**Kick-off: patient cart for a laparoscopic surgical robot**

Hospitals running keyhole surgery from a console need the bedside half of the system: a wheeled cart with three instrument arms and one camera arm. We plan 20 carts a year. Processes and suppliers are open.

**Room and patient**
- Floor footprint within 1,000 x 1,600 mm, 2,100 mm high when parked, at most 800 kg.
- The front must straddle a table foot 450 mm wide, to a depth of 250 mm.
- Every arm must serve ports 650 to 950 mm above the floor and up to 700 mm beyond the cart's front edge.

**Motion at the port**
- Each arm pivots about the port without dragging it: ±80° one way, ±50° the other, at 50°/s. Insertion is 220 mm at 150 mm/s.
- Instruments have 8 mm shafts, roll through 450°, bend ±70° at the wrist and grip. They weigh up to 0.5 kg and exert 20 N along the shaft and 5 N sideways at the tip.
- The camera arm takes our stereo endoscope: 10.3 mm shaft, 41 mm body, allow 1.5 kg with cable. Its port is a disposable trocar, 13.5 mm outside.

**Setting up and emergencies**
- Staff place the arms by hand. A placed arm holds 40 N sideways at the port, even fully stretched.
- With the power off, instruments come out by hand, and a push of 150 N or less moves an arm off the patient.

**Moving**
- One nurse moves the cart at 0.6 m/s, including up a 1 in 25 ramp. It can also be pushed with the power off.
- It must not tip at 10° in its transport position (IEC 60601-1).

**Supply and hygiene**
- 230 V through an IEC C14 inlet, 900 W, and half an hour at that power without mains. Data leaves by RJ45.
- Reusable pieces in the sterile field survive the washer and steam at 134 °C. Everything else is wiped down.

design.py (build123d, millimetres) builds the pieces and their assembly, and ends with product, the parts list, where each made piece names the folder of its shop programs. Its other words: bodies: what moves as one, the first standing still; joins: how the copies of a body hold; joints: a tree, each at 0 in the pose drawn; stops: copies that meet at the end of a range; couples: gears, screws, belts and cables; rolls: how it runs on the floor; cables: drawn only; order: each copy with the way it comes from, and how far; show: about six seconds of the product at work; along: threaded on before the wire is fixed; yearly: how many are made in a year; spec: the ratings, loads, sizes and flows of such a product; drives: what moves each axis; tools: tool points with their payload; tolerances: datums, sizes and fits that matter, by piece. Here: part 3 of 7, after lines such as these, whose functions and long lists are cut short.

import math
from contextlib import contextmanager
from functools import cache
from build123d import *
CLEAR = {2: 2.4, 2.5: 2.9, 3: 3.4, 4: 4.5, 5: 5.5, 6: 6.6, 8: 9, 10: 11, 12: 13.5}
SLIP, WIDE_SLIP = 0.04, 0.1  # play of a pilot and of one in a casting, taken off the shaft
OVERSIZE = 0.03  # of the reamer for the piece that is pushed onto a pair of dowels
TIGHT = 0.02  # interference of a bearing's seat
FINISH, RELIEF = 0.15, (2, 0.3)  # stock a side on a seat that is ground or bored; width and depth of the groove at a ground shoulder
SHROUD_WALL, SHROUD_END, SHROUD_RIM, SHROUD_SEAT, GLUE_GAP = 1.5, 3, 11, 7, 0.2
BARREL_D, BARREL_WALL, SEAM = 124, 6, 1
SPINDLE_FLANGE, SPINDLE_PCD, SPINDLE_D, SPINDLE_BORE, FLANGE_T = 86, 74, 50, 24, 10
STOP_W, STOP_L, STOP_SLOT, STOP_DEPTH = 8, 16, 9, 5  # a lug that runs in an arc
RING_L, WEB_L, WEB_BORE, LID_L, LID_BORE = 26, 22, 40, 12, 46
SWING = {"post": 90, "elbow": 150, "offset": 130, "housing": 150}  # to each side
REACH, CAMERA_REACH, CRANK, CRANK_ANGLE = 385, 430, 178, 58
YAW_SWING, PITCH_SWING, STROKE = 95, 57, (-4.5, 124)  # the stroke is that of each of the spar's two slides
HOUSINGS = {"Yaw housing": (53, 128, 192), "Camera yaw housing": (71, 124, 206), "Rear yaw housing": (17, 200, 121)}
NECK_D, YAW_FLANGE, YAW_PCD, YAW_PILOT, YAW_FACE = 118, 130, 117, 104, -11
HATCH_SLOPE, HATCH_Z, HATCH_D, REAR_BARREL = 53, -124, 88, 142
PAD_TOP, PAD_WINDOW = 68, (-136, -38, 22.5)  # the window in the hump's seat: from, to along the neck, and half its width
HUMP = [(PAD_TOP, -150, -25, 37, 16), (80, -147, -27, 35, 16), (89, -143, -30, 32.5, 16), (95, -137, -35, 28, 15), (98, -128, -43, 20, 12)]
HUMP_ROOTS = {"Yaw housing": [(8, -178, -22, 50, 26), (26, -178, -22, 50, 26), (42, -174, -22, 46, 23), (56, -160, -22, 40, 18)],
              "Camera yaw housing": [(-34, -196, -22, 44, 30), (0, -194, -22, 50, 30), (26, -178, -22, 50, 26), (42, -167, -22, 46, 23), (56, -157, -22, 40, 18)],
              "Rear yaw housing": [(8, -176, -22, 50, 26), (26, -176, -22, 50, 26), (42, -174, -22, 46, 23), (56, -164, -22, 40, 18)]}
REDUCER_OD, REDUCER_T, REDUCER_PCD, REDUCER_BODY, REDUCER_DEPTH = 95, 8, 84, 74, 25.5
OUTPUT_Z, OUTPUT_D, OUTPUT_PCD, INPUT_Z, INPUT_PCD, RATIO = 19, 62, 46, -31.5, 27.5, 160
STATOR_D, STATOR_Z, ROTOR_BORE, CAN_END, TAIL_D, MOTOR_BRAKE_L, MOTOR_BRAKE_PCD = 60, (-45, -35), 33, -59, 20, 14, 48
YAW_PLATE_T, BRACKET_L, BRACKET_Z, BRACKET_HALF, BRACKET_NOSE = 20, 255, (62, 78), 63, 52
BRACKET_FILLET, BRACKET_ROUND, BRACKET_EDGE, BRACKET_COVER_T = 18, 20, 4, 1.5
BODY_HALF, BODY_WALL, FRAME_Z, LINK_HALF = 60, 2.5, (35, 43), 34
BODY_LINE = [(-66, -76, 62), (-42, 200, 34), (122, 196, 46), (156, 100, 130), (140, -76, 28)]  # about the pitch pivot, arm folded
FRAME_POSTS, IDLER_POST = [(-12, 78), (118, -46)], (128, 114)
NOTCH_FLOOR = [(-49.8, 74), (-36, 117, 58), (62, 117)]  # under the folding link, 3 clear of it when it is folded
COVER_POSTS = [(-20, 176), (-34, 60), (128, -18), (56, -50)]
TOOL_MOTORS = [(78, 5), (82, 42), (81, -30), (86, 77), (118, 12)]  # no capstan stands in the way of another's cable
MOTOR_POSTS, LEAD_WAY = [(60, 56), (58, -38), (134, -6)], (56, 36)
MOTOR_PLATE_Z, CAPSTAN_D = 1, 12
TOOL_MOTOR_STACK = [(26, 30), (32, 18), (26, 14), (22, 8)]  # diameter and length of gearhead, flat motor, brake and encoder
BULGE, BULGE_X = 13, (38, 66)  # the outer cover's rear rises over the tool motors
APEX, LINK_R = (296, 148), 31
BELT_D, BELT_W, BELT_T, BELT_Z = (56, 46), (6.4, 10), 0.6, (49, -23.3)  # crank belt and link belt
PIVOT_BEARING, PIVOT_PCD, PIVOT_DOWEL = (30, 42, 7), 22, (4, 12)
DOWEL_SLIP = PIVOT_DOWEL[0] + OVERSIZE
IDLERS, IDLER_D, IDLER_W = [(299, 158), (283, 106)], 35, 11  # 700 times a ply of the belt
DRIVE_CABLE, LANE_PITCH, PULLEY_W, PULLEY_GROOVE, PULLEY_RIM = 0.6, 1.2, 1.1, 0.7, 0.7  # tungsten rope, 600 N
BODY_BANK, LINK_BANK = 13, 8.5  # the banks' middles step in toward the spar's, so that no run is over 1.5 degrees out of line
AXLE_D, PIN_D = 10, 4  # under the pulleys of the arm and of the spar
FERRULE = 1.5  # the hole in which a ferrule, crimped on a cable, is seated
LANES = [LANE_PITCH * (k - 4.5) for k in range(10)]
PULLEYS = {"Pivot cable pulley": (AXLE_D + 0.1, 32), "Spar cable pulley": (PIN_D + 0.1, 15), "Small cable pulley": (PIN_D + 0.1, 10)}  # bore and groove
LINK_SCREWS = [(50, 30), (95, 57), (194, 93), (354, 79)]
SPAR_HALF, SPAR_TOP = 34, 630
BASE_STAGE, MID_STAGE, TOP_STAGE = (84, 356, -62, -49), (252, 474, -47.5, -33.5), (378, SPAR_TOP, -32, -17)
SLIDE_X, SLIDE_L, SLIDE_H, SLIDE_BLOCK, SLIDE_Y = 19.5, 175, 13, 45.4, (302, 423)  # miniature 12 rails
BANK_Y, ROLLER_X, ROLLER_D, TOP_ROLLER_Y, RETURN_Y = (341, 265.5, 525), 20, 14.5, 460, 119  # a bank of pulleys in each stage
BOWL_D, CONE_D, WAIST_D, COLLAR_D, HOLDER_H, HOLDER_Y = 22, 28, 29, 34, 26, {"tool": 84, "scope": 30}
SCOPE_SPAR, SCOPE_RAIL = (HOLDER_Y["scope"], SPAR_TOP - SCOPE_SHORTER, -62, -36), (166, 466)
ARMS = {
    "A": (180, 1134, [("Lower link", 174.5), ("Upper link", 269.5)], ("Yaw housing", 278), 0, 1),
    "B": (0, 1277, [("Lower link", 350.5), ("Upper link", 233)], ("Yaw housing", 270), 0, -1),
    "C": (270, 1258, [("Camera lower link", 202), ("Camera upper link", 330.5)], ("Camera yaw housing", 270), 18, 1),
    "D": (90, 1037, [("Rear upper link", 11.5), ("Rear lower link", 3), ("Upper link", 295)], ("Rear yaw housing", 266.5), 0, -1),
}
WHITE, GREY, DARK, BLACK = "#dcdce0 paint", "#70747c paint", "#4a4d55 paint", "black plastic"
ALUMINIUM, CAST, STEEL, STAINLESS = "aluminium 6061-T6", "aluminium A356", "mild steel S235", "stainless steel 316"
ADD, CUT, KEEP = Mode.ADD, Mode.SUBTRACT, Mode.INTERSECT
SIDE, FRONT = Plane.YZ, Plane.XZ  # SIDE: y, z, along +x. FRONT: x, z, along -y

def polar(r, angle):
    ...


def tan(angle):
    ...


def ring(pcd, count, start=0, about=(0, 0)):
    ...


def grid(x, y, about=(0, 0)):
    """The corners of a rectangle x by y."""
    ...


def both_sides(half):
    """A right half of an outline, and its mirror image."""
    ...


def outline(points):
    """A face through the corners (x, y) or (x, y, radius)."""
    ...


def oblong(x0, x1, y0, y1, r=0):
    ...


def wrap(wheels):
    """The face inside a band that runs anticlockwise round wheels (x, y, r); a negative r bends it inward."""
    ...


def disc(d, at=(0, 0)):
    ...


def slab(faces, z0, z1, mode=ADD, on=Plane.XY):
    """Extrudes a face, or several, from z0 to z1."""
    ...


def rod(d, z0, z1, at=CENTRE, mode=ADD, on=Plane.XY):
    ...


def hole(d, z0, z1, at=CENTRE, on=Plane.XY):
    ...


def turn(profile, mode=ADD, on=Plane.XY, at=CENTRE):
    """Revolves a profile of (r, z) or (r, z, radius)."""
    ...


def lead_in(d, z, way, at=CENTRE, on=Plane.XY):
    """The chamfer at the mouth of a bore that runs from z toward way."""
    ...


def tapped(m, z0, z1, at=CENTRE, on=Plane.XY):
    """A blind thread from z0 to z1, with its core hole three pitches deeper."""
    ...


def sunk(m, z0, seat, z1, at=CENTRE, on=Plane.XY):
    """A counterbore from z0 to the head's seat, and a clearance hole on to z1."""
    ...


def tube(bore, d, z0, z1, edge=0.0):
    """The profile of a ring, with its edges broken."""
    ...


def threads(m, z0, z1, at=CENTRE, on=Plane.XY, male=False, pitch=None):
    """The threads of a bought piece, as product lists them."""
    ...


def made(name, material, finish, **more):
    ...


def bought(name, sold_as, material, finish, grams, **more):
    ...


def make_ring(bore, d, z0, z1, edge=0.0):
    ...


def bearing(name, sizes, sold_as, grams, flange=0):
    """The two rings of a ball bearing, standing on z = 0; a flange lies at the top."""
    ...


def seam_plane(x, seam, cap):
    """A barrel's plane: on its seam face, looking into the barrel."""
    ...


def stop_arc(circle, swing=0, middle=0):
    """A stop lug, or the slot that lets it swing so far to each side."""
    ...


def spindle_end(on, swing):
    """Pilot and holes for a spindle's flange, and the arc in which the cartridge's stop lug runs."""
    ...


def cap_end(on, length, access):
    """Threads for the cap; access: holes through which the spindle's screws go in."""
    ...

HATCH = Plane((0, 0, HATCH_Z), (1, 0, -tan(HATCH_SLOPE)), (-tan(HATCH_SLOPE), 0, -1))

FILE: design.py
HATCH_POSTS = [(x, 0) for x in (-SPINDLE_PCD / 2, SPINDLE_PCD / 2)]
PORT_BUTTON = (-115, 80)  # in the hump's flank
PAD_SCREWS, HUMP_SCREWS, HUMP_SEAT, BUTTON_FACE = grid(46, 54, (-70, 0)), [(-142, 0), (-32.5, 0)], PAD_TOP + 5, 35.8


def yaw_plane(name):
    """On the reducer's output face: z toward the remote centre, x toward the hump."""
    slope, ahead, below = HOUSINGS[name]
    return Plane((ahead, 0, -below), (tan(slope), 0, 1), (1, 0, -tan(slope)))


def pad_plane(name):
    """Along the neck and across it, looking out of the hump's seat."""
    on = yaw_plane(name)
    return Plane(on.origin, on.z_dir, on.x_dir)


def beyond(on, z, mode=CUT):
    """Takes off what lies past a plane, and leaves a face with draft from the parting on y = 0."""
    slab(outline([(-200, z - 200 * tan(1.5)), (0, z), (200, z - 200 * tan(1.5)), (200, z + 400), (-200, z + 400)]), -400, 400, mode, Plane(on.origin, on.y_dir, on.x_dir))


def crowned(x0, x1, half, r):
    """A rounded oblong whose ends have draft from y = 0."""
    lean = half * tan(2)
    return outline([(x0, 0, 60), (x0 + lean, -half, r), (x1 - lean, -half, r), (x1, 0, 60), (x1 - lean, half, r), (x0 + lean, half, r)])


def hump_body(rows, wall=0.0, on=Plane.XY):
    """A smooth solid through sections of the hump, so far inside it."""
    return Solid.make_loft([(on.offset(z) * crowned(x0 + wall, x1 - wall, half - wall, r - wall)).outer_wire() for z, x0, x1, half, r in rows])


@cache
def housing_body(name, wall=0.0):
    """The elbow from the upright barrel to the sloping neck; with wall, the cored room in it."""
    on, level = yaw_plane(name), HOUSINGS[name][0] < 30
    ends = (on.offset(-140), Plane((0, 0, -64), (0, 0, 1), (1, 0, 0))) if level else (on.offset(-88), Plane((0, 0, -16), (1, 0, 0), (0, 0, -1)))
    with BuildPart() as barrel:
        rod(BARREL_D - 2 * wall, 0, LID_L * bool(wall) - (REAR_BARREL if level else 230))
        if not level:
            beyond(HATCH, -wall)
    with BuildPart() as body:
        loft([on.offset(YAW_FACE) * disc(NECK_D - 2 * wall), ends[0] * disc(NECK_D - 2 * wall), ends[1] * disc(NECK_D - 10 - 2 * wall)], ruled=True)
        add(barrel.part)
        pad = pad_plane(name)
        add(hump_body(HUMP_ROOTS[name] + HUMP[:1] * (not wall), 1.2 * wall, pad))
        if wall:
            slab(crowned(*PAD_WINDOW, 5), 20, PAD_TOP + 30, on=pad)
        split(bisect_by=on.offset(YAW_FACE - 2.5 * wall), keep=Keep.BOTTOM)
        if wall:
            hole(BARREL_D - 0.2, -WEB_L, 60)
            if HOUSINGS[name][0] > 60:  # blunts the edge between barrel and neck
                slab(outline(both_sides([(7, -182), (24, -150), (24, -130)])), 49, 68, on=SIDE)
        else:
            turn([(0, YAW_FACE), (YAW_FLANGE / 2, YAW_FACE), (YAW_FLANGE / 2, YAW_FACE - 11), (NECK_D / 2 - 3, YAW_FACE - 20), (0, YAW_FACE - 20)], on=on)
    return body.part


def yaw_housing(name):
    on, top = yaw_plane(name), seam_plane(0, 0, -1)
    with BuildPart() as housing:
        add(housing_body(name))
        add(housing_body(name, BARREL_WALL), mode=CUT)
        spindle_end(top, SWING["housing"])
        hole(YAW_PILOT, YAW_FACE, YAW_FACE - 16, on=on)
        lead_in(YAW_PILOT, YAW_FACE, -1, on=on)
        tapped(4, YAW_FACE, YAW_FACE - 8.5, ring(YAW_PCD, 6, 30), on)
        tapped(3, PAD_TOP, PAD_TOP - 7, PAD_SCREWS + HUMP_SCREWS, pad_plane(name))
        if HOUSINGS[name][0] < 30:
            cap_end(top, REAR_BARREL, True)
        else:
            hole(HATCH_D, -WEB_L - 1, -240)
            hole(4, -FLANGE_T, -WEB_L - 1, HATCH_POSTS)
    return housing.part


for housing_name in HOUSINGS:
    made(housing_name, CAST, WHITE)(lambda name=housing_name: yaw_housing(name))


@made("Yaw hatch", "PA12", WHITE)
def make_yaw_hatch():
    with BuildPart() as hatch:
        ovals = []
        for z, inset in ((0.8, 0), (6.5, 5)):
            with BuildSketch(HATCH.offset(z)) as oval:
                Ellipse(84 - inset, 52 - inset)
            ovals.append(oval.sketch)
        rod(11.5, -WEB_L, -200, HATCH_POSTS)
        split(bisect_by=HATCH.offset(3), keep=Keep.BOTTOM)
        loft(ovals, ruled=True)
        sunk(4, -200, -WEB_L - 4, -WEB_L, HATCH_POSTS)
        slab(oblong(11.5, 12.5, -60, 60), 6, 7, CUT, HATCH)  # seam
    return hatch.part


@made("Yaw hump", "PA12", WHITE)
def make_yaw_hump():
    """Covers the yaw servo drive, flush with the cast root; x runs along the neck, z out of it."""
    wall = 2.5
    with BuildPart() as hump:
        add(hump_body(HUMP))
        add(hump_body([(z - wall * (k / 4) ** 2 - (k == 0), *row) for k, (z, *row) in enumerate(HUMP)], wall), mode=CUT)
        with BuildPart():
            rod(11, PAD_TOP, HUMP[-1][0], HUMP_SCREWS)
            add(hump_body(HUMP, wall / 2), mode=KEEP)
        rod(17, BUTTON_FACE - 4.5, BUTTON_FACE, [PORT_BUTTON], on=FRONT)
        hole(17, BUTTON_FACE, BUTTON_FACE + 3, [PORT_BUTTON], FRONT)
        hole(12.4, BUTTON_FACE - 6, BUTTON_FACE, [PORT_BUTTON], FRONT)
        sunk(3, HUMP[-1][0], HUMP_SEAT, PAD_TOP, HUMP_SCREWS)
    return hump.part


@bought("Port clutch button", "sealed flush push button 12 mm with adhesive gasket, two contacts 24 V 5 A", "plastic", "#d4d4e0 plastic", 5)
def make_port_clutch_button():
    """Frees the arm's lift and setup joints while it is held; the button on the spar frees only yaw, pitch and insertion."""
    with BuildPart() as button:
        turn([(0, -8), (6, -8), (6, 0), (7.5, 0), (7, 1), (0, 1)])
    return button.part


@bought("Yaw servo drive", "EtherCAT servo drive 48 V 10 A, 20 A peak, with safe torque off and a brake output on a 24 V input of its own", "aluminium case", "aluminium", 70)
def make_yaw_servo_drive():
    with BuildPart() as drive:
        slab(oblong(-98, -42, -30.5, 30.5, 3), 0, 2.5)
        slab(oblong(-98, -42, -23, 23, 2), 2.5, 17)
        hole(CLEAR[3], 0, 2.5, PAD_SCREWS)
    return drive.part


# ---------------------------------------------------------------- the drive of yaw and pitch
# z = 0 is the seat of the reducer's flange, and the output looks up
REDUCER = "strain wave reducer, hollow unit 20, 160 to 1, 40 N m, bore 21, six-hole flanges"
MOTOR = "frameless torque motor 60 x 10, bore 33, 0.5 N m, 48 V, Hall sensors"
MOTOR_BRAKE = "spring-applied brake 0.5 N m, 24 V 7 W, bore 20, 56 x 14"
MOTOR_ENCODER = "multi-turn absolute magnetic encoder ring and reader 32, bore 20, 18 bit"
REDUCER_SCREWS, OUTPUT_SCREWS, ROTOR_SCREWS, MOTOR_BRAKE_SCREWS = ring(REDUCER_PCD, 6), ring(OUTPUT_PCD, 6, 30), ring(INPUT_PCD, 3), ring(MOTOR_BRAKE_PCD, 3)
BRAKE_END, ROTOR_END, MOTOR_READER_SCREWS = CAN_END - MOTOR_BRAKE_L, INPUT_Z - 16, [(-22, y) for y in (-6.5, 6.5)]
HUB_SEAT = (TAIL_D + 2 * TIGHT, BRAKE_END - 1, ROTOR_END - RELIEF[0])  # the brake's hub is pressed on it: diameter, from, to


@bought("Reducer housing", REDUCER, "alloy steel", "grey steel", 780)
def make_reducer_housing():
    body, flange = REDUCER_BODY / 2, REDUCER_OD / 2
    with BuildPart() as case:
        turn([(13.4, -REDUCER_DEPTH), (body - 0.8, -REDUCER_DEPTH), (body, 0.8 - REDUCER_DEPTH), (body, 0), (flange, 0), (flange, REDUCER_T), (body, REDUCER_T), (body, OUTPUT_Z - 2.8),
              (body - 0.8, OUTPUT_Z - 2), (OUTPUT_D / 2 + 0.3, OUTPUT_Z - 2), (OUTPUT_D / 2 + 0.3, 2), (13.4, 2)])
        hole(3.5, 0, REDUCER_T, REDUCER_SCREWS)
    return case.part


@bought("Reducer output", REDUCER, "bearing steel", "bright steel", 290, threads=threads(4, OUTPUT_Z, OUTPUT_Z - 10, OUTPUT_SCREWS))
def make_reducer_output():
    with BuildPart() as output:
        turn(tube(26.8, OUTPUT_D, 2.3, OUTPUT_Z, 0.5))
        hole(4, OUTPUT_Z - 10, OUTPUT_Z, OUTPUT_SCREWS)
    return output.part

@bought("Reducer input", REDUCER, "alloy steel", "bright steel", 130, threads=threads(3, INPUT_Z, INPUT_Z + 5, ROTOR_SCREWS))
def make_reducer_input():
    with BuildPart() as shaft:
        turn([(10.9, INPUT_Z), (17, INPUT_Z), (17, -REDUCER_DEPTH - 0.4), (13, -REDUCER_DEPTH - 0.4), (13, OUTPUT_Z + 1), (10.5, OUTPUT_Z + 1), (10.5, INPUT_Z + 0.4)])
        hole(3, INPUT_Z, INPUT_Z + 5, ROTOR_SCREWS)
    return shaft.part


@made("Motor can", ALUMINIUM, "anodised aluminium")
def make_motor_can():
    body, stator = (REDUCER_BODY + SLIP) / 2, (STATOR_D + 0.05) / 2
    with BuildPart() as can:
        turn([(body + 0.5, 0), (REDUCER_OD / 2, 0), (REDUCER_OD / 2, -9), (40, -9), (40, -30), (34, -36), (34, CAN_END + 1), (33, CAN_END), (13, CAN_END), (13, CAN_END + 5),
              (stator - 1.5, CAN_END + 5), (stator - 1.5, STATOR_Z[0]), (stator, STATOR_Z[0]), (stator, -27.5), (stator + 0.5, -27), (body, -27), (body, -0.5)])
        hole(3, -9, 0, REDUCER_SCREWS)
        hole(3, CAN_END, CAN_END + 5, MOTOR_BRAKE_SCREWS)
        hole(6.5, 25, 36, [(0, STATOR_Z[0] - 5)], SIDE)  # the stator's leads
    return can.part


@bought("Motor stator", MOTOR, "laminated steel and copper", "copper", 150)
def make_motor_stator():
    (low, high), r = STATOR_Z, STATOR_D / 2
    with BuildPart() as stator:
        turn([(22, low - 6.5), (r - 2, low - 6.5), (r - 2, low), (r - 0.4, low), (r, low + 0.4), (r, high), (r - 2, high), (r - 2, high + 4.5), (22, high + 4.5), (22, high), (21.5, high), (21.5, low), (22, low)])
    return stator.part


bought("Motor rotor", MOTOR, "steel and magnets", "bright steel", 42)(lambda: make_ring(ROTOR_BORE, 41.8, STATOR_Z[0], STATOR_Z[1], 0.3))


@made("Rotor shaft", "stainless steel 303", "stainless steel")
def make_rotor_shaft(stock=0.0):
    seat, tail, tip, end = (ROTOR_BORE - 0.03) / 2, HUB_SEAT[0] / 2 + stock, (TAIL_D - SLIP) / 2, BRAKE_END - 6
    relief = [(TAIL_D / 2 - RELIEF[1], z) for z in (ROTOR_END, HUB_SEAT[2])]
    with BuildPart() as shaft:
        turn([(7.5, INPUT_Z + 3), (10.1, INPUT_Z + 3), (10.48, INPUT_Z + 2.62), (10.48, INPUT_Z), (18, INPUT_Z), (18, STATOR_Z[1]), (seat, STATOR_Z[1]), (seat, ROTOR_END + 0.4), (seat - 0.4, ROTOR_END),
              *relief, (tail, HUB_SEAT[2]), (tail, HUB_SEAT[1] + 0.5), (tip, HUB_SEAT[1]), (tip, end + 0.4), (tip - 0.4, end), (7.5, end)])
        hole(3.2, ROTOR_END, INPUT_Z, ROTOR_SCREWS)
    return shaft.part


@bought("Motor brake", MOTOR_BRAKE, "steel", "zinc steel", 170, threads=threads(2, BRAKE_END, BRAKE_END + 5, MOTOR_READER_SCREWS))
def make_motor_brake():
    with BuildPart() as brake:
        turn([(20.3, CAN_END), (28, CAN_END), (28, BRAKE_END), (13.3, BRAKE_END), (13.3, CAN_END - 4), (20.3, CAN_END - 4)])
        sunk(3, BRAKE_END, BRAKE_END + 2.5, CAN_END, MOTOR_BRAKE_SCREWS)
        hole(2, BRAKE_END, BRAKE_END + 5, MOTOR_READER_SCREWS)
    return brake.part


@bought("Motor brake hub", MOTOR_BRAKE, "steel with linings", "black linings", 25)
def make_motor_brake_hub():
    with BuildPart() as hub:
        turn([(TAIL_D / 2, CAN_END - 0.5), (20, CAN_END - 0.5), (20, CAN_END - 4), (13, CAN_END - 4), (13, BRAKE_END - 1), (TAIL_D / 2, BRAKE_END - 1)])
    return hub.part


bought("Motor encoder ring", MOTOR_ENCODER, "steel and magnet", "black", 12)(lambda: make_ring(TAIL_D, 32, BRAKE_END - 5, BRAKE_END - 1, 0.3))


@bought("Motor encoder reader", MOTOR_ENCODER, "plastic and board", "black plastic", 5)
def make_motor_encoder_reader():
    with BuildPart() as reader:
        slab(oblong(-25, -19, -9.5, 9.5, 1), BRAKE_END - 2, BRAKE_END)
        slab(oblong(-25, -16.5, -3.5, 3.5), BRAKE_END - 6, BRAKE_END)
        hole(CLEAR[2], BRAKE_END - 2, BRAKE_END, MOTOR_READER_SCREWS)
    return reader.part


GUARD_SEAT = 28


@made("Wire guard", "PA12", BLACK)
def make_wire_guard():
    """Turns with the output, and keeps the cables off the rotor that spins round them."""
    end, flange = BRAKE_END - 6.5, GUARD_SEAT / 2 - GLUE_GAP
    with BuildPart() as guard:
        turn([(5.5, end), (6.7, end), (6.7, OUTPUT_Z - 5), (9.7, OUTPUT_Z + 1.5), (flange, OUTPUT_Z + 1.5), (flange, OUTPUT_Z + 4), (9, OUTPUT_Z + 4), (5.5, OUTPUT_Z - 4)])
    return guard.part


# ---------------------------------------------------------------- yaw bracket
BRACKET_SEAT, BRACKET_SINK, BRACKET_WAY, BRACKET_COVER_SCREWS = BRACKET_Z[0] + 8, 9.4, 9, [(-34, 0), (BRACKET_L - 32, -12), (BRACKET_L - 32, 12)]
HUB_DOWEL = 180  # its place on the circle of the hub's screws
YAW_OVERRUN = 4  # a lug in an arc ends the yaw just past its range
# Yaw and pitch have a second encoder on the output. What it differs from the motor's is the reducer's wind-up, some 5 counts a newton at the spar's top:
# while the clutch button is held the motors follow the hand by it, and a greater difference, a slipped reducer, closes the brakes.
YAW_ENCODER, PITCH_ENCODER = (f"absolute magnetic encoder ring and reader {d}, {read}, 20 bit, two channels" for d, read in ((108, "axial"), (76, "radial")))
YAW_TRACK, PITCH_TRACK = (98, 108, -1, 1), (68.1, 76, 44.7, 48.2)  # bore, outside, from, to
YAW_READER, YAW_READER_SEAT, READER_LEAD, PITCH_READER = 52, -7, 49.9, 43
OUTPUT_READER_SCREWS = [(1.5, y) for y in (-7.5, 7.5)]
bought("Yaw encoder ring", YAW_ENCODER, "steel and magnet", "black", 22)(lambda: make_ring(*YAW_TRACK))
bought("Pitch encoder ring", PITCH_ENCODER, "steel and magnet", "black", 22)(lambda: make_ring(*PITCH_TRACK))


def make_output_reader():
    """x points away from the joint's axis."""
    with BuildPart() as reader:
        slab(oblong(-4.5, 4.5, -10.5, 10.5, 2.5), 0, 2.5)
        slab(oblong(-4.5, 4.5, -4.5, 4.5), 2.5, 5.6)
        hole(CLEAR[2], 0, 2.5, OUTPUT_READER_SCREWS)
    return reader.part


bought("Yaw encoder reader", YAW_ENCODER, "plastic and board", "black plastic", 4)(make_output_reader)
bought("Pitch encoder reader", PITCH_ENCODER, "plastic and board", "black plastic", 4)(make_output_reader)


@made("Yaw ring", ALUMINIUM, WHITE)
def make_yaw_ring():
    """Joins the reducer to the housing; z = 0 is the output face. It has a pocket for the encoder's reader on a right and on a left arm."""
    r, pilot, bore = YAW_FLANGE / 2, (YAW_PILOT - WIDE_SLIP) / 2, (REDUCER_BODY + SLIP) / 2
    with BuildPart() as plate:
        turn([(bore, -2), (r - 1, -2), (r, -3), (r, YAW_FACE), (pilot, YAW_FACE), (pilot, YAW_FACE - 2.5), (pilot - 0.5, YAW_FACE - 3), (48, YAW_FACE - 3), (48, YAW_FACE), (bore + 0.5, YAW_FACE), (bore, YAW_FACE + 0.5)])
        sunk(3, -2, -5.5, YAW_FACE, REDUCER_SCREWS)
        sunk(4, -2, -6.3, YAW_FACE, ring(YAW_PCD, 6, 30))
        slab(stop_arc(REDUCER_PCD, middle=90), -2, STOP_DEPTH - 2)
        for side in (1, -1):
            slab(outline([(*corner, 3.2) for corner in grid(10, 22, (side * YAW_READER, 0))]), YAW_READER_SEAT, -2, CUT)
            hole(2, YAW_FACE, YAW_READER_SEAT, [(side * (YAW_READER + x), y) for x, y in OUTPUT_READER_SCREWS])
            hole(4.5, YAW_FACE - 3, YAW_READER_SEAT, [(side * READER_LEAD, 0)])
    return plate.part


BRACKET_ARM = Plane((0, 0, BRACKET_L), (0, 0, -1), (1, 0, 0))  # on the pitch pivot: x runs to the yaw's flange, z out through the arm


def bracket_cover_plan(play=0.0):
    return wrap([(0, 0, 39 + play), (BRACKET_L - 28, -11, 7 + play), (BRACKET_L - 28, 11, 7 + play)])


def bracket_bend_plan(play=0.0):
    """Where the cables turn the bracket's corner."""
    return oblong(BRACKET_L - 30 - play, BRACKET_L - 2.5 + play, -6.7 - play, 6.7 + play, 5.2 + play)


def bracket_side(stock=0.0):
    """The L, seen along y."""
    (inner, outer), top, end, tip = BRACKET_Z, YAW_PLATE_T - 1 + stock, BRACKET_L + BRACKET_NOSE + (stock or 1), -BRACKET_HALF - (stock or 1)
    inner, outer, edge = inner - stock, outer + (stock or 0.01), 1.5 * stock
    return outline([(tip, -1 - stock, edge), (outer, -1 - stock, BRACKET_ROUND + stock), (outer, end, edge), (inner, end, edge), (inner, top, BRACKET_FILLET - stock), (tip, top, edge)])


@made("Yaw bracket", CAST, WHITE)
def make_yaw_bracket():
    """One L from the yaw reducer's output to the pitch pivot; x points to its arm."""
    (inner, outer), top, half = BRACKET_Z, YAW_PLATE_T - 1, BRACKET_HALF
    floor = outer - BRACKET_COVER_T
    with BuildPart() as bracket:
        slab(wrap([(0, 0, BRACKET_NOSE), (BRACKET_L - 60, 0, half)]), -half, outer, on=BRACKET_ARM)
        slab(oblong(BRACKET_L - 60, BRACKET_L + 20, -half, half), -half, outer, on=BRACKET_ARM)
        fillet(bracket.faces().sort_by(Axis.X)[-1].edges(), BRACKET_EDGE)
        slab(bracket_side(), -half - 1, half + 1, KEEP, FRONT)
        with BuildSketch(mode=Mode.PRIVATE) as corner:
            add(oblong(-half - 1, 0, -half - 1, half + 1))
            Circle(half, mode=CUT)
        slab(list(corner.faces()), -1, top, CUT)
        # the yaw's end
        hole(OUTPUT_D + SLIP, -1, 0)
        turn(tube(YAW_TRACK[0] - WIDE_SLIP, YAW_TRACK[1] + 0.6, *YAW_TRACK[2:]), CUT)
        hole(GUARD_SEAT, 0, top - 2.5)
        turn([(0, 0), (CLEAR[4] / 2, 0), (CLEAR[4] / 2, top - (BRACKET_SINK - CLEAR[4]) / 2), (BRACKET_SINK / 2, top), (0, top)], CUT, at=OUTPUT_SCREWS)
        slab(stop_arc(REDUCER_PCD, YAW_SWING + YAW_OVERRUN, 180), -1, STOP_DEPTH - 1.5, CUT)
        hole(11, 0, outer, [(0, BRACKET_WAY)], SIDE)
        # the pitch's end, and the cables' way under a flush cover
        slab(bracket_cover_plan(0.3), floor, outer + 1, CUT, BRACKET_ARM)
        slab(oblong(0, BRACKET_L - BRACKET_WAY, -6.5, 6.5), inner + 7, outer + 1, CUT, BRACKET_ARM)
        slab(bracket_bend_plan(0.3), inner + 1, outer + 1, CUT, BRACKET_ARM)
        hole(26, inner, outer, on=BRACKET_ARM)
        hole(34, inner, inner + 2.5, on=BRACKET_ARM)
        lead_in(34, inner, 1, on=BRACKET_ARM)
        sunk(4, floor, BRACKET_SEAT, inner, OUTPUT_SCREWS, BRACKET_ARM)
        hole(DOWEL_SLIP, inner, floor, [polar(OUTPUT_PCD / 2, HUB_DOWEL)], BRACKET_ARM)
        tapped(3, floor, floor - 7, BRACKET_COVER_SCREWS, BRACKET_ARM)
    return bracket.part


@made("Bracket cover", "PA12", WHITE)
def make_bracket_cover():
    """Its tail follows the bracket's round corner."""
    end, t = BRACKET_L + 1, BRACKET_COVER_T
    with BuildPart() as cover:
        slab(outline([(BRACKET_L - 26, t), (end, t, BRACKET_ROUND), (end, -25), (end - t, -25), (end - t, 0, BRACKET_ROUND - t), (BRACKET_L - 26, 0)]), -10, 10, on=FRONT)
        slab(bracket_bend_plan(), -12, t, KEEP)
        slab(bracket_cover_plan(), 0, t)
        hole(CLEAR[3], 0, t, BRACKET_COVER_SCREWS)
    return cover.part


# ---------------------------------------------------------------- drive body
# x runs back and y up from the pitch pivot with the arm folded; z runs across, toward the bracket
ELBOW = polar(CRANK, CRANK_ANGLE)
PITCH_SEAT = FRAME_Z[0] - REDUCER_T
HUB_Z = PITCH_SEAT + OUTPUT_Z
PIVOT_SCREWS, BODY_SEAMS = ring(PIVOT_PCD, 4, 45), (4, 36)
PULLEY_DOWELS = ring(PIVOT_PCD, 4)  # two dowels time each belt pulley; it has holes for a right and for a left arm
BANK_HALF = LANES[-1] + LANE_PITCH / 2
BANK_Z = (BODY_BANK - BANK_HALF - 0.05, BODY_BANK + BANK_HALF + 0.05)
ARM_DRIVE_AT, ARM_DRIVE_SCREWS = (26, 82), [(26 + x, 82) for x in (-20, 20)]
PIVOT_SEAT = PIVOT_BEARING[1] - TIGHT
PIVOT_RINGS = bearing("Pivot bearing", PIVOT_BEARING, "flanged thin section bearing F6806, 30 x 42 x 7, 4.5 kN", 26, flange=1.5)


def body_plan(inset=0.0):
    return offset(outline(BODY_LINE), -inset, mode=Mode.PRIVATE).face() if inset else outline(BODY_LINE)


FRAME_PLAN, BODY_PLAN, BODY_ROOM = body_plan(6), body_plan(), body_plan(BODY_WALL)


@made("Pitch plate", ALUMINIUM, "aluminium")
def make_pitch_plate():
    half = (FRAME_Z[1] - FRAME_Z[0]) / 2
    with BuildPart() as plate:
        slab(FRAME_PLAN, -half, half)
        slab(oblong(66, 100, -38, 88, 10), -half, half, CUT)
        hole(REDUCER_BODY + SLIP, -half, half)
        hole(PIVOT_SEAT, -half, half, [ELBOW])
        hole(CLEAR[3], -half, half, REDUCER_SCREWS)
        hole(CLEAR[5], -half, half, FRAME_POSTS + [IDLER_POST])
        hole(4, -half, half, MOTOR_POSTS)
        hole(3, -half, half, COVER_POSTS + ARM_DRIVE_SCREWS)
        hole(2, -half, half, [(y, -PITCH_READER - x) for x, y in OUTPUT_READER_SCREWS])
    return plate.part


MOTOR_WINDOW = outline([(63, -49, 14), (100, -49, 14), (112, -12, 10), (136, -4, 14), (136, 34, 10), (103, 96, 14), (72, 96, 14), (48, 50, 10), (48, 28, 10), (60, 12, 10)])


@made("Elbow plate", ALUMINIUM, "aluminium")
def make_elbow_plate():
    half = (FRAME_Z[1] - FRAME_Z[0]) / 2
    with BuildPart() as plate:
        slab(FRAME_PLAN, -half, half)
        slab([oblong(-30, 30, 88, 108, 8), MOTOR_WINDOW], -half, half, CUT)
        hole(76, -half, half)
        hole(14, -half, half, [ELBOW])
        hole(CLEAR[4], -half, half, ring(PIVOT_PCD, 4, 45, ELBOW))
        hole(DOWEL_SLIP, -half, half, ring(PIVOT_PCD, 2, 0, ELBOW))
        hole(CLEAR[5], -half, half, FRAME_POSTS + [IDLER_POST])
        hole(3, -half, half, COVER_POSTS)
    return plate.part


@made("Frame post", ALUMINIUM, "aluminium")
def make_frame_post():
    with BuildPart() as post:
        turn(tube(0, 12, -FRAME_Z[0], FRAME_Z[0], 0.4))
        tapped(5, FRAME_Z[0], FRAME_Z[0] - 10)
        tapped(5, -FRAME_Z[0], 10 - FRAME_Z[0])
    return post.part


@made("Idler post", "stainless steel 303", "stainless steel")
def make_idler_post():
    """A frame post whose bank of pulleys leads the drive cables onto the front of the elbow's bank."""
    end = FRAME_Z[0]
    with BuildPart() as post:
        turn(tube(0, AXLE_D, -end, end, 0.4))
        tapped(5, end, end - 10)
        tapped(5, -end, 10 - end)
    return post.part


TOOL_MOTOR_SCREWS, TAKE_UP = ring(19, 2), 3


@made("Motor plate", ALUMINIUM, "aluminium")
def make_motor_plate():
    """Each motor slides in its slots to tension its cable."""
    with BuildPart() as plate:
        slab(outline([(50, -46, 8), (96, -42, 8), (141, -14, 8), (138, 30, 8), (104, 88, 8), (70, 88, 8), (52, 62, 8)]), -2, 2)
        with BuildSketch(Plane.XY.offset(-2)):
            with Locations(*TOOL_MOTORS):
                SlotCenterToCenter(TAKE_UP, 9, 90)
                with Locations(*TOOL_MOTOR_SCREWS):
                    SlotCenterToCenter(TAKE_UP, CLEAR[3], 90)
        extrude(amount=4, mode=CUT)
        hole(CLEAR[4], -2, 2, MOTOR_POSTS)
    return plate.part


TOOL_MOTOR = "servo gearmotor 32 x 70: flat brushless motor 32 mm, 48 V 30 W, planetary gearhead 26 mm, 28 to 1, 0.85 N m, brake 0.1 N m and multi-turn absolute encoder"


@bought("Tool motor", TOOL_MOTOR, "steel", "black paint", 210, threads=threads(3, 0, -5, TOOL_MOTOR_SCREWS))
def make_tool_motor():
    with BuildPart() as motor:
        rod(8.8, 0, 2)
        z = 0
        for d, long in TOOL_MOTOR_STACK:
            rod(d, z - long, z)
            z -= long
        hole(4.1, -12, 2)
        hole(3, -5, 0, TOOL_MOTOR_SCREWS)
    return motor.part


@bought("Tool motor shaft", TOOL_MOTOR, "steel", "bright steel", 3)
def make_tool_motor_shaft():
    with BuildPart() as shaft:
        rod(4, -11.8, 19)
        slab(oblong(1.5, 3, -2, 2), 5, 19, CUT)
    return shaft.part


@made("Capstan", ALUMINIUM, "anodised aluminium")
def make_capstan():
    with BuildPart() as capstan:
        turn([(2.01, 5), (CAPSTAN_D / 2, 5), (CAPSTAN_D / 2, 22), (CAPSTAN_D / 2 + 1, 22), (CAPSTAN_D / 2 + 1, 23), (2.01, 23)])
        hole(3, 0, 8, [(0, 17)], SIDE)
        hole(FERRULE, 0, -8, [(0, BODY_BANK - MOTOR_PLATE_Z)], SIDE)
    return capstan.part


@bought("Arm servo drive", "six-axis EtherCAT servo drive 48 V, one axis 10 A and five 2 A, with safe torque off and brake outputs on a 24 V input of their own", "aluminium case", "aluminium", 110)
def make_arm_servo_drive():
    with BuildPart() as drive:
        slab(oblong(-25, 25, -21, 21, 2), 0, 22)
        sunk(3, 22, 4, 0, [(x - ARM_DRIVE_AT[0], 0) for x, _ in ARM_DRIVE_SCREWS])
    return drive.part


# Where the notch for a belt's tab lies on each pulley when the arm stands square, in the middle of the belt's wrap
HUB_TAB, ELBOW_TAB, LINK_TABS, NOTCH_AT = 240, 45, (225, -45), 45
HUB_DOWELS = [polar(OUTPUT_PCD / 2, HUB_DOWEL - hand * HUB_TAB) for hand in (1, -1)]


def belt_tab(d, angle, play=0.0):
    """The tab that anchors a belt on its pulley; with play, the notch for it."""
    half, floor, top = 3 + play, d / 2 - 2.8 - play, d / 2 + (4 if play else 0.2)
    return outline([(floor, half, 2.1), (floor, -half, 2.1), (top, -half), (top, half)]).rotate(Axis.Z, angle)


@made("Pitch hub", ALUMINIUM, "anodised aluminium")
def make_pitch_hub():
    """Fixed between the bracket and the reducer's output, and the first belt's pulley."""
    r, end, pilot = BELT_D[0] / 2, BRACKET_Z[0], (34 - SLIP) / 2
    with BuildPart() as hub:
        turn([(GUARD_SEAT / 2, HUB_Z), ((OUTPUT_D + SLIP) / 2, HUB_Z), ((OUTPUT_D + SLIP) / 2, HUB_Z - 1.5), (34, HUB_Z - 1.5), (34, BELT_Z[0] - 0.5), (r, BELT_Z[0] - 0.5), (r, end - 0.5), (r - 0.5, end),
              (pilot, end), (pilot, end + 1.6), (pilot - 0.4, end + 2), (GUARD_SEAT / 2, end + 2)])
        hole(CLEAR[4], HUB_Z, end, OUTPUT_SCREWS)
        hole(PIVOT_DOWEL[0], HUB_Z, end, HUB_DOWELS)
        slab(belt_tab(BELT_D[0], 0, SLIP), BELT_Z[0] - 0.5, end, CUT)
    return hub.part


@made("Elbow pulley", ALUMINIUM, "anodised aluminium")
def make_elbow_pulley():
    """Passes through its bearing in the pitch plate and is screwed to the folding link."""
    r, stub, ring_end = BELT_D[0] / 2, PIVOT_BEARING[0] / 2, FRAME_Z[1] + 1.5
    with BuildPart() as pulley:
        turn([(7, LINK_HALF - 1.5), (stub - 0.4, LINK_HALF - 1.5), (stub, LINK_HALF - 1.1), (stub, ring_end), (17, ring_end), (17, 47), (r + 1.5, 47), (r + 1.5, BELT_Z[0] - 0.5),
              (r, BELT_Z[0] - 0.5), (r, 56.5), (16, 56.5), (16, 50), (7, 50)])
        hole(CLEAR[4], 50, LINK_HALF - 1.5, PIVOT_SCREWS)
        hole(DOWEL_SLIP, 50, LINK_HALF - 1.5, PULLEY_DOWELS)
        slab(belt_tab(BELT_D[0], NOTCH_AT, SLIP), BELT_Z[0] - 0.5, 56.5, CUT)
    return pulley.part


def belt(wheels, tabs, wide):
    """A steel belt round wheels, with a tab (wheel, angle) in two of them and a turnbuckle in its two longest spans."""
    inside = wrap([(x, y, r - BELT_T * (r < 0)) for x, y, r in wheels])
    with BuildPart() as band:
        slab(wrap([(x, y, r + BELT_T * (r > 0)) for x, y, r in wheels]), -wide / 2, wide / 2)
        slab(inside, -wide / 2, wide / 2, CUT)
        slab([Pos(*wheels[k][:2]) * belt_tab(2 * wheels[k][2], angle) for k, angle in tabs], -wide / 2, wide / 2)
        for span in inside.edges().filter_by(GeomType.LINE).sort_by(SortBy.LENGTH)[-2:]:
            way = span.tangent_at() * (1 if inside.is_inside(span.center() + Vector(0, 0, 1).cross(span.tangent_at())) else -1)
            slab(oblong(-14, 14, -0.3, 4.5), -wide / 2, wide / 2, on=Plane(span.center(), way))
    return band.part


def arm_reach(arm):
    return CAMERA_REACH if arm == "C" else REACH


def stretched(spots, reach):
    """Places at the elbow's end of a folding link, in one of this length."""
    return [(x + reach - REACH, *rest) for x, *rest in spots]


def crank_belt(arm):
    r = BELT_D[0] / 2
    return belt([(0, 0, r), (CRANK, 0, r)], [(k, tab - CRANK_ANGLE - opening(arm)) for k, tab in enumerate((HUB_TAB, ELBOW_TAB))], BELT_W[0])


def link_belt(arm):
    r, (outer, inner) = BELT_D[1] / 2, stretched(IDLERS, arm_reach(arm))
    return belt([(0, 0, r), (*inner, -IDLER_D / 2), (arm_reach(arm), 0, r), (*outer, IDLER_D / 2)], [(2 * k, tab + opening(arm)) for k, tab in enumerate(LINK_TABS)], BELT_W[1])


def opening(arm):
    """How far an arm's linkage stands from square."""
    return ARMS[arm][4] - HOUSINGS[ARMS[arm][3][0]][0]


STEEL_BELT = "stainless steel belt {} x 0.6 of twelve 0.05 plies, {} kN, with two tabs and two turnbuckles, {} long"
BELTS = {"C": ("Crank belt", "Camera link belt"), "A": ("Crank belt", "Link belt"), "D": ("Rear crank belt", "Rear link belt")}
for belt_arm, belt_names in BELTS.items():
    for belt_name, belt_maker, belt_width, belt_length in zip(belt_names, (crank_belt, link_belt), BELT_W, (532, 1235 if belt_arm == "C" else 1150)):
        bought(belt_name, STEEL_BELT.format(belt_width, round(0.56 * belt_width, 1), belt_length), "stainless steel", "stainless steel", round(0.0047 * belt_width * belt_length + 14))(
            lambda maker=belt_maker, arm=belt_arm: maker(arm))


@cache
def body_skin(wall):
    """The drive body's outside, or the room under its covers."""
    half = BODY_HALF - wall
    with BuildPart() as skin:
        slab(BODY_ROOM if wall else BODY_PLAN, -half - BULGE, half)
        slab(outline([(-100, -half), (BULGE_X[0], -half, 15), (BULGE_X[1], -half - BULGE, 15), (200, -half - BULGE), (200, -100), (-100, -100)]), -300, 300, CUT, FRONT)
        sides = [face for face in skin.faces() if abs(face.normal_at().Z) > 0.8]
        fillet([e for face in sides for e in face.edges() if sum(e in other.edges() for other in sides) == 1], 8 - wall)
        turn([(0, 1 - half), (40 - wall, 1 - half), (32 - wall, -half - 8, 14), (0, -half - 9)])
    return skin.part


@cache
def body_cover(side):
    """side: 1 toward the bracket, -1 the outer one, with the boss over the pitch drive."""
    with BuildPart() as cover:
        add(body_skin(0))
        with BuildPart(mode=CUT):
            add(body_skin(BODY_WALL))
            rod(10, side * FRAME_Z[1], side * 80, COVER_POSTS, CUT)
        slab(outline([(-100, NOTCH_FLOOR[0][1]), (-30, NOTCH_FLOOR[0][1]), ELBOW, (190, 160), (190, 260), (-100, 260)]), -LINK_HALF - 1.5, LINK_HALF + 1.5, CUT)
        split(bisect_by=Plane.XY.offset(BODY_SEAMS[0] + 0.3 * side), keep=Keep.TOP if side > 0 else Keep.BOTTOM)
        sunk(3, side * 80, side * (FRAME_Z[1] + 5), side * FRAME_Z[1], COVER_POSTS)
        if side > 0:
            hole(BELT_D[0] + 2, 50, 70)
            slab(Face(oblong(-100, 200, -100, 250).outer_wire(), [body_plan(0.7).outer_wire()]), BODY_SEAMS[1], BODY_SEAMS[1] + 1, CUT)
    return cover.part


@made("Notch liner", "PA12", WHITE)
def make_notch_liner():
    """Closes the body under the folding link; it stands between the frame's plates, on one of their posts."""
    half, post, (front, knee, rear) = FRAME_Z[0] - 0.2, FRAME_POSTS[0], NOTCH_FLOOR
    with BuildPart() as liner:
        slab(outline([(front[0] - 0.5, front[1] - 4), (front[0] + 1.7, front[1] - 4), (front[0] + 2.1, front[1]), (knee[0] + 1.5, knee[1] - 2, knee[2] - 2.2), (rear[0], rear[1] - 2), rear, knee, front]), -half, half)
        slab(outline([(post[0] - 2, post[1] - 1.5), (post[0] + 2, post[1] + 1.5), (-26.6, 105.3), (-29.8, 102.9)]), -half, half)
        rod(17, -half, half, [post])
        hole(12 + 2 * GLUE_GAP, -half, half, [post])
    return liner.part


ASLANT = (0, 45, 5)


def aslant(part):
    """A cover as it stands in the powder bed, from corner to corner."""
    with BuildPart() as standing:
        add(part, rotation=ASLANT)
    return standing.part


made("Inner body cover", "PA12", WHITE)(lambda: aslant(body_cover(1)))
made("Outer body cover", "PA12", WHITE)(lambda: aslant(body_cover(-1)))

# ---------------------------------------------------------------- folding link
# x runs from the spar's pivot to the elbow
LINK_WALL, LINK_FLOOR, LINK_EDGE, LINK_BOSS, CROOK, LUG_HALF = 3.2, 31, 6, 26, (257.6, 15.9, 70), 13
IDLER_Z, LINK_BANK_Z = BELT_Z[1] - 0.5, (LINK_BANK - BANK_HALF - 0.05, LINK_BANK + BANK_HALF + 0.05)
FORK_HALF, STUB_TIP = BANK_HALF + 0.2, 8  # the spar's lug is a fork round its bank
# The camera arm has four runs: the last four lanes of each bank, and at the spar's pivot four lanes beside the fork
SCOPE_RUNS, SCOPE_PIVOT_LANES = LANES[6:], [14.5 + LANE_PITCH * k for k in range(4)]
STUB_SHOULDER = SCOPE_PIVOT_LANES[-1] + 0.65


def link_plan(reach, inset=0.0):
    apex, (x, y, crook) = stretched([APEX, CROOK], reach)
    return wrap([(0, 0, LINK_R - inset), (x, y, -crook - inset), (reach, 0, LINK_R - inset), (*apex, LINK_R + 4 - inset)])


def link_screws(reach):
    """Three along the long leg, and one in the short."""
    return [(round(x * (APEX[0] + reach - REACH) / APEX[0]), y) for x, y in LINK_SCREWS[:3]] + stretched(LINK_SCREWS[3:], reach)


def fan(about, start, end, r=48):
    return outline([about, *((about[0] + x, about[1] + y) for x, y in (polar(r, start + (end - start) * k / 6) for k in range(7)))])


@cache
def link_half(side, reach=REACH):
    """side: 1 toward the bracket, with the drive cables; -1 the outer half, with the belt."""
    elbow, z = (reach, 0), lambda depth: side * depth
    (apex, *idlers), screws = stretched([APEX, *IDLERS], reach), link_screws(reach)
    with BuildPart() as half:
        slab(link_plan(reach), 0, z(LINK_HALF))
        fillet(half.faces().sort_by(Axis.Z)[-(side > 0)].edges(), LINK_EDGE)
        slab(link_plan(reach, LINK_WALL), 0, z(LINK_BOSS), CUT)
        with BuildSketch() as floor:
            add(link_plan(reach, LINK_WALL))
            with Locations((0, 0), elbow, apex):
                Circle(LINK_R + 14, mode=CUT)
            with Locations(idlers[1]):
                Circle(34, mode=CUT)
            fillet(floor.vertices(), 5.5)
        slab(floor.faces().sort_by(SortBy.AREA)[-1], z(LINK_BOSS), z(LINK_FLOOR), CUT)
        slab(fan((0, 0), 56, 310), 0, z(LUG_HALF + 1), CUT)
        rod(10, 0, z(LINK_FLOOR), screws)
        hole(PIVOT_SEAT, 0, z(LINK_HALF), [(0, 0)] + [elbow] * (side < 0))
        lead_in(PIVOT_SEAT, z(LINK_BOSS), side, [(0, 0)] + [elbow] * (side < 0))
        way_out = oblong(0, 92, 24, 40).rotate(Axis.Z, math.degrees(math.atan2(*apex[::-1])))  # for the drive cables, with the arm folded
        if side > 0:
            slab([fan((0, 0), 56, 310), way_out, fan(elbow, 185, 385)], 0, LINK_BOSS, CUT)
            rod(30, BANK_Z[1], LINK_BOSS, [elbow])
            rod(14, LINK_BANK_Z[1], LINK_BOSS, idlers[:1])
            rod(14, LINK_BANK_Z[0], LINK_BOSS, idlers[1:])
            hole(PIVOT_BEARING[0] + SLIP, LINK_HALF - 1.5, LINK_HALF, [elbow])
            hole(AXLE_D, 0, LINK_HALF, [elbow])
            tapped(4, LINK_HALF - 1.5, LINK_HALF - 12, ring(PIVOT_PCD, 4, 45, elbow))
            hole(PIVOT_DOWEL[0], BANK_Z[1], LINK_HALF, ring(PIVOT_PCD, 2, 0, elbow))
            tapped(3, 0, 9, screws)
        else:
            slab(way_out, 0, -LUG_HALF - 1, CUT)
            rod(14, -LINK_BOSS, IDLER_Z, idlers)
            sunk(3, -LINK_HALF, -12, 0, screws)
        hole(AXLE_D + OVERSIZE * (side > 0), 0, z(31.5), idlers)
    return half.part


made("Inner link half", ALUMINIUM, WHITE)(lambda: link_half(1))
made("Outer link half", ALUMINIUM, WHITE)(lambda: link_half(-1))
made("Camera inner link half", ALUMINIUM, WHITE)(lambda: link_half(1, CAMERA_REACH))
made("Camera outer link half", ALUMINIUM, WHITE)(lambda: link_half(-1, CAMERA_REACH))
bought("Belt idler", "sealed ball bearing 6300, 10 x 35 x 11, 8.5 kN", "bearing steel", "bright steel", 53)(lambda: make_ring(AXLE_D, IDLER_D, 0, IDLER_W, 0.3))


@made("Link pulley", ALUMINIUM, "anodised aluminium")
def make_link_pulley():
    """Both ends of the second belt: one is screwed to the elbow plate, one to the spar."""
    r, stub, z0 = BELT_D[1] / 2, PIVOT_BEARING[0] / 2, -BELT_Z[1] + 0.5
    with BuildPart() as pulley:
        turn([(7, LUG_HALF), (r - 0.3, LUG_HALF), (r, LUG_HALF + 0.3), (r, z0), (17, z0), (17, LINK_BOSS - 1.5), (stub, LINK_BOSS - 1.5),
              (stub, FRAME_Z[0] - 0.4), (stub - 0.4, FRAME_Z[0]), (7, FRAME_Z[0])])
        hole(4, LUG_HALF, FRAME_Z[0], PIVOT_SCREWS)
        hole(PIVOT_DOWEL[0], LUG_HALF, FRAME_Z[0], PULLEY_DOWELS)
        slab(belt_tab(BELT_D[1], NOTCH_AT, SLIP), LUG_HALF, z0, CUT)
    return pulley.part


@made("Pivot stub", "stainless steel 303", "stainless steel")
def make_pivot_stub():
    """The axle of the spar's bank. It lies in both cheeks of the lug, and its head in the link's bearing."""
    stub, axle, tip, end = PIVOT_BEARING[0] / 2, (AXLE_D - SLIP) / 2, (STUB_TIP - SLIP) / 2, LINK_HALF - 2
    with BuildPart() as part:
        turn([(0, 1 - LUG_HALF), (tip - 0.4, 1 - LUG_HALF), (tip, 1.4 - LUG_HALF), (tip, -FORK_HALF), (axle - 0.3, -FORK_HALF), (axle, 0.3 - FORK_HALF), (axle, STUB_SHOULDER), (17, STUB_SHOULDER),
              (17, LINK_BOSS - 1.5), (stub, LINK_BOSS - 1.5), (stub, end - 0.4), (stub - 0.4, end), (0, end)])
    return part.part


def cable_pulley(bore, root):
    """A plain bronze bearing that runs in PTFE grease, where a bank has no room for balls"""
    r, edge, groove = root / 2, PULLEY_W / 2, PULLEY_GROOVE / 2
    with BuildPart() as pulley:
        turn([(bore / 2, -edge), (r + PULLEY_RIM, -edge), (r + PULLEY_RIM, -groove), (r, -groove), (r, groove), (r + PULLEY_RIM, groove), (r + PULLEY_RIM, edge), (bore / 2, edge)])
    return pulley.part


for pulley_name, pulley_sizes in PULLEYS.items():
    made(pulley_name, "phosphor bronze", "bronze")(lambda sizes=pulley_sizes: cable_pulley(*sizes))
PIVOT_R, SPAR_R, SMALL_R = ((root + DRIVE_CABLE) / 2 for _, root in PULLEYS.values())  # to the middle of a cable
made("Pulley collar", ALUMINIUM, "aluminium")(lambda: make_ring(AXLE_D + 0.1, 14, -5, 0, 0.3))
made("Idler spacer", ALUMINIUM, "aluminium")(lambda: make_ring(AXLE_D + 0.2, 14, IDLER_Z + IDLER_W, LINK_BANK_Z[0] - 0.2, 0.3))
made("Camera idler spacer", ALUMINIUM, "aluminium")(lambda: make_ring(AXLE_D + 0.2, 14, IDLER_Z + IDLER_W, LINK_BANK + SCOPE_RUNS[0] - 0.65, 0.3))
bought("Pulley shim", "shim ring DIN 988 10 x 16 x 0.8", "steel", "bright steel", 0.8)(lambda: make_ring(AXLE_D + 0.1, 16, 0, 0.8))

@made("Pivot cap", "PA12", WHITE)
def make_pivot_cap():
    with BuildPart() as cap:
        turn([(19, -2), (20.8, -2), (20.8, 0), (24.5, 0), (21, 4, 6), (0, 5), (0, 2.6), (19, 2.2)])
    return cap.part


# ---------------------------------------------------------------- spar
PIVOT = (ELBOW[1], -ELBOW[0])  # y and z of the link's pivot
LUG_SCREWS, LUG_SINK, HOLDER_SCREWS_X = [(0, PIVOT[0] + y) for y in (-10, 0, 10)], 1.5, (-8, 8)
SLIDE_SCREWS = [25 * k for k in range(-3, 4)]
RAIL_Y = [y - sum(STROKE) / 2 for y in SLIDE_Y]
ADAPTER_PEGS, ADAPTER_CLIPS, CLIP_LEDGE = [(-27, 492), (27, 492)], (388, 493), -28.5
HEAD_SCREWS, LAMP_SCREWS = [(x, 549) for x in (-23, 23)], [(x, 566) for x in (-15, 15)]
CROWN_SCREWS, EDGE_HOLES = [(x, 606) for x in (-24.5, 24.5)], (31.5, [282 + 10 * k for k in range(11)])
HEAD_KEY, KEY_HOLE = (586, 9), 2.8  # in the waist of a spar's head: its height, and how far behind the front
LENS_HALF, LENS_Y, LAMP_BOARD, BUTTON_LEAD = 22, 614, (-20, 20, 561, 611), (-3, 7)
MINI_RAIL = "profile rail and carriage block miniature 12, long, 3.72 kN"


def mini_rail(length):
    holes = [(0, 25 * (k + 0.5) - length / 2) for k in range(length // 25)]
    with BuildPart() as rail:
        slab(outline(both_sides([(6, 0), (6, 4.5), (5, 5.2), (5, 6), (6, 6.7), (6, 8)])), -length / 2, length / 2, on=FRONT)
        hole(3.5, 0, 3.5, holes)
        hole(6, 3.5, 8, holes)
    return rail.part


def mini_block():
    with BuildPart() as block:
        slab(oblong(-13.5, 13.5, -SLIDE_BLOCK / 2, SLIDE_BLOCK / 2), 3, SLIDE_H)
        slab(outline(both_sides([(6.05, 0), (6.05, 4.55), (5.05, 5.25), (5.05, 5.95), (6.05, 6.65), (6.05, 8.1)])), -30, 30, CUT, FRONT)
        hole(3, SLIDE_H - 4.5, SLIDE_H, grid(20, 20))
    return block.part


for slide_name, slide_length, slide_coat in (("Spar", SLIDE_L, ""), ("Scope", SCOPE_RAIL[1] - SCOPE_RAIL[0], ", black chromed")):
    slide_unit, slide_finish = f"{MINI_RAIL}, {slide_length} long{slide_coat}", "black" if slide_coat else "ground steel"
    bought(f"{slide_name} rail", slide_unit, "bearing steel", slide_finish, round(0.65 * slide_length))(lambda length=slide_length: mini_rail(length))
    bought(f"{slide_name} block", slide_unit, "bearing steel", slide_finish, 54, threads=threads(3, SLIDE_H, SLIDE_H - 4.5, grid(20, 20)))(mini_block)

GAPS = [(a[3] + b[2]) / 2 for a, b in ((BASE_STAGE, MID_STAGE), (MID_STAGE, TOP_STAGE))]  # z at which cables run between the stages
BANKS = [(y, z) for y, z in zip(BANK_Y, (GAPS[0] - SPAR_R, sum(GAPS) / 2, GAPS[1] + SMALL_R))]
TOOL_LANES = LANES[:4] + LANES[6:]
RETURN_AT, ROLLERS = (LANES[5] + SPAR_R, RETURN_Y), [(-ROLLER_X, BANK_Y[1]), (ROLLER_X, BANK_Y[1]), (ROLLER_X, TOP_ROLLER_Y)]
# The telescope's cables, 1 mm stainless rope: x, and y of their ends on the base stage and on the tool stage
TELESCOPE_CABLES, FLAT_CABLE_X = [(-ROLLER_X - 3, 347, 393), (ROLLER_X - 2, 334, 393), (ROLLER_X + 2, 334, 393)], 2 - ROLLER_X


def rebate(x, y0, y1):
    """Room for a block at x, open to the stage's side."""
    return oblong(*sorted((x - math.copysign(14, x), 2 * x)), y0, y1, 2.2)


def rail_channel(x, k, face):
    """The rebate for a rail in a stage's front, with its threads; its ends stop the block."""
    half = (STROKE[1] - STROKE[0] + SLIDE_BLOCK) / 2 + 0.8
    slab(rebate(x, RAIL_Y[k] - half, RAIL_Y[k] + half), face - 8, face, CUT)
    hole(3, face - 15, face - 8, [(x, RAIL_Y[k] + y) for y in SLIDE_SCREWS])


def block_seat(x, y, back):
    slab(rebate(x, y - SLIDE_BLOCK / 2 - 2, y + SLIDE_BLOCK / 2 + 2), back, back + 3.5, CUT)


def bank_windows(y0, y1):
    """One for the four runs on each side."""
    return [oblong(*sorted((side * (LANE_PITCH - 0.05), side * (BANK_HALF + 0.05))), y0, y1, 2.1) for side in (1, -1)]


def roller_window(x, y, half=4.5):
    return oblong(x - half, x + half, y - 9.5, y + 9.5, 2.1)


def spar_foot(y0, z0, z1):
    """The seat of the lug behind a spar, and holes for it and for the cannula's holder."""
    slab(oblong(-LUG_HALF - WIDE_SLIP, LUG_HALF + WIDE_SLIP, 116, 186, 2.2), z0, z0 + LUG_SINK, CUT)
    sunk(4, z1, z0 + 8, z0, LUG_SCREWS)
    hole(CLEAR[4], z0, z1, [(x, y0 + HOLDER_H / 2) for x in HOLDER_SCREWS_X])


@made("Base stage", ALUMINIUM, WHITE)
def make_base_stage():
    y0, y1, z0, z1 = BASE_STAGE
    with BuildPart() as stage:
        slab(outline(both_sides([(19, y0, 6), (SPAR_HALF, y0 + 44, 70), (SPAR_HALF, y1 - 7, 6), (0, y1 + 3, 90)])), z0, z1)
        fillet(stage.faces().sort_by(Axis.Z)[0].edges(), 3)
        rail_channel(SLIDE_X, 0, z1)
        slab([roller_window(0, BANK_Y[0], BANK_HALF + 0.05), oblong(FLAT_CABLE_X - 2.5, FLAT_CABLE_X + 3.5, 333, 337.5, 2.1)], z0, z1, CUT)
        hole(PIN_D, -SPAR_HALF, SPAR_HALF, BANKS[:1], SIDE)
        hole(PIN_D, z0 + 3, z1, [RETURN_AT])
        hole(2.2, z0, z1, [(x, y) for x, y, _ in TELESCOPE_CABLES])
        slab([oblong(x - 2.1, x + 2.1, 136, 146, 2.05) for x in (-17, 17)], z1 - 2, z1, CUT)
        spar_foot(y0, z0, z1)
    return stage.part
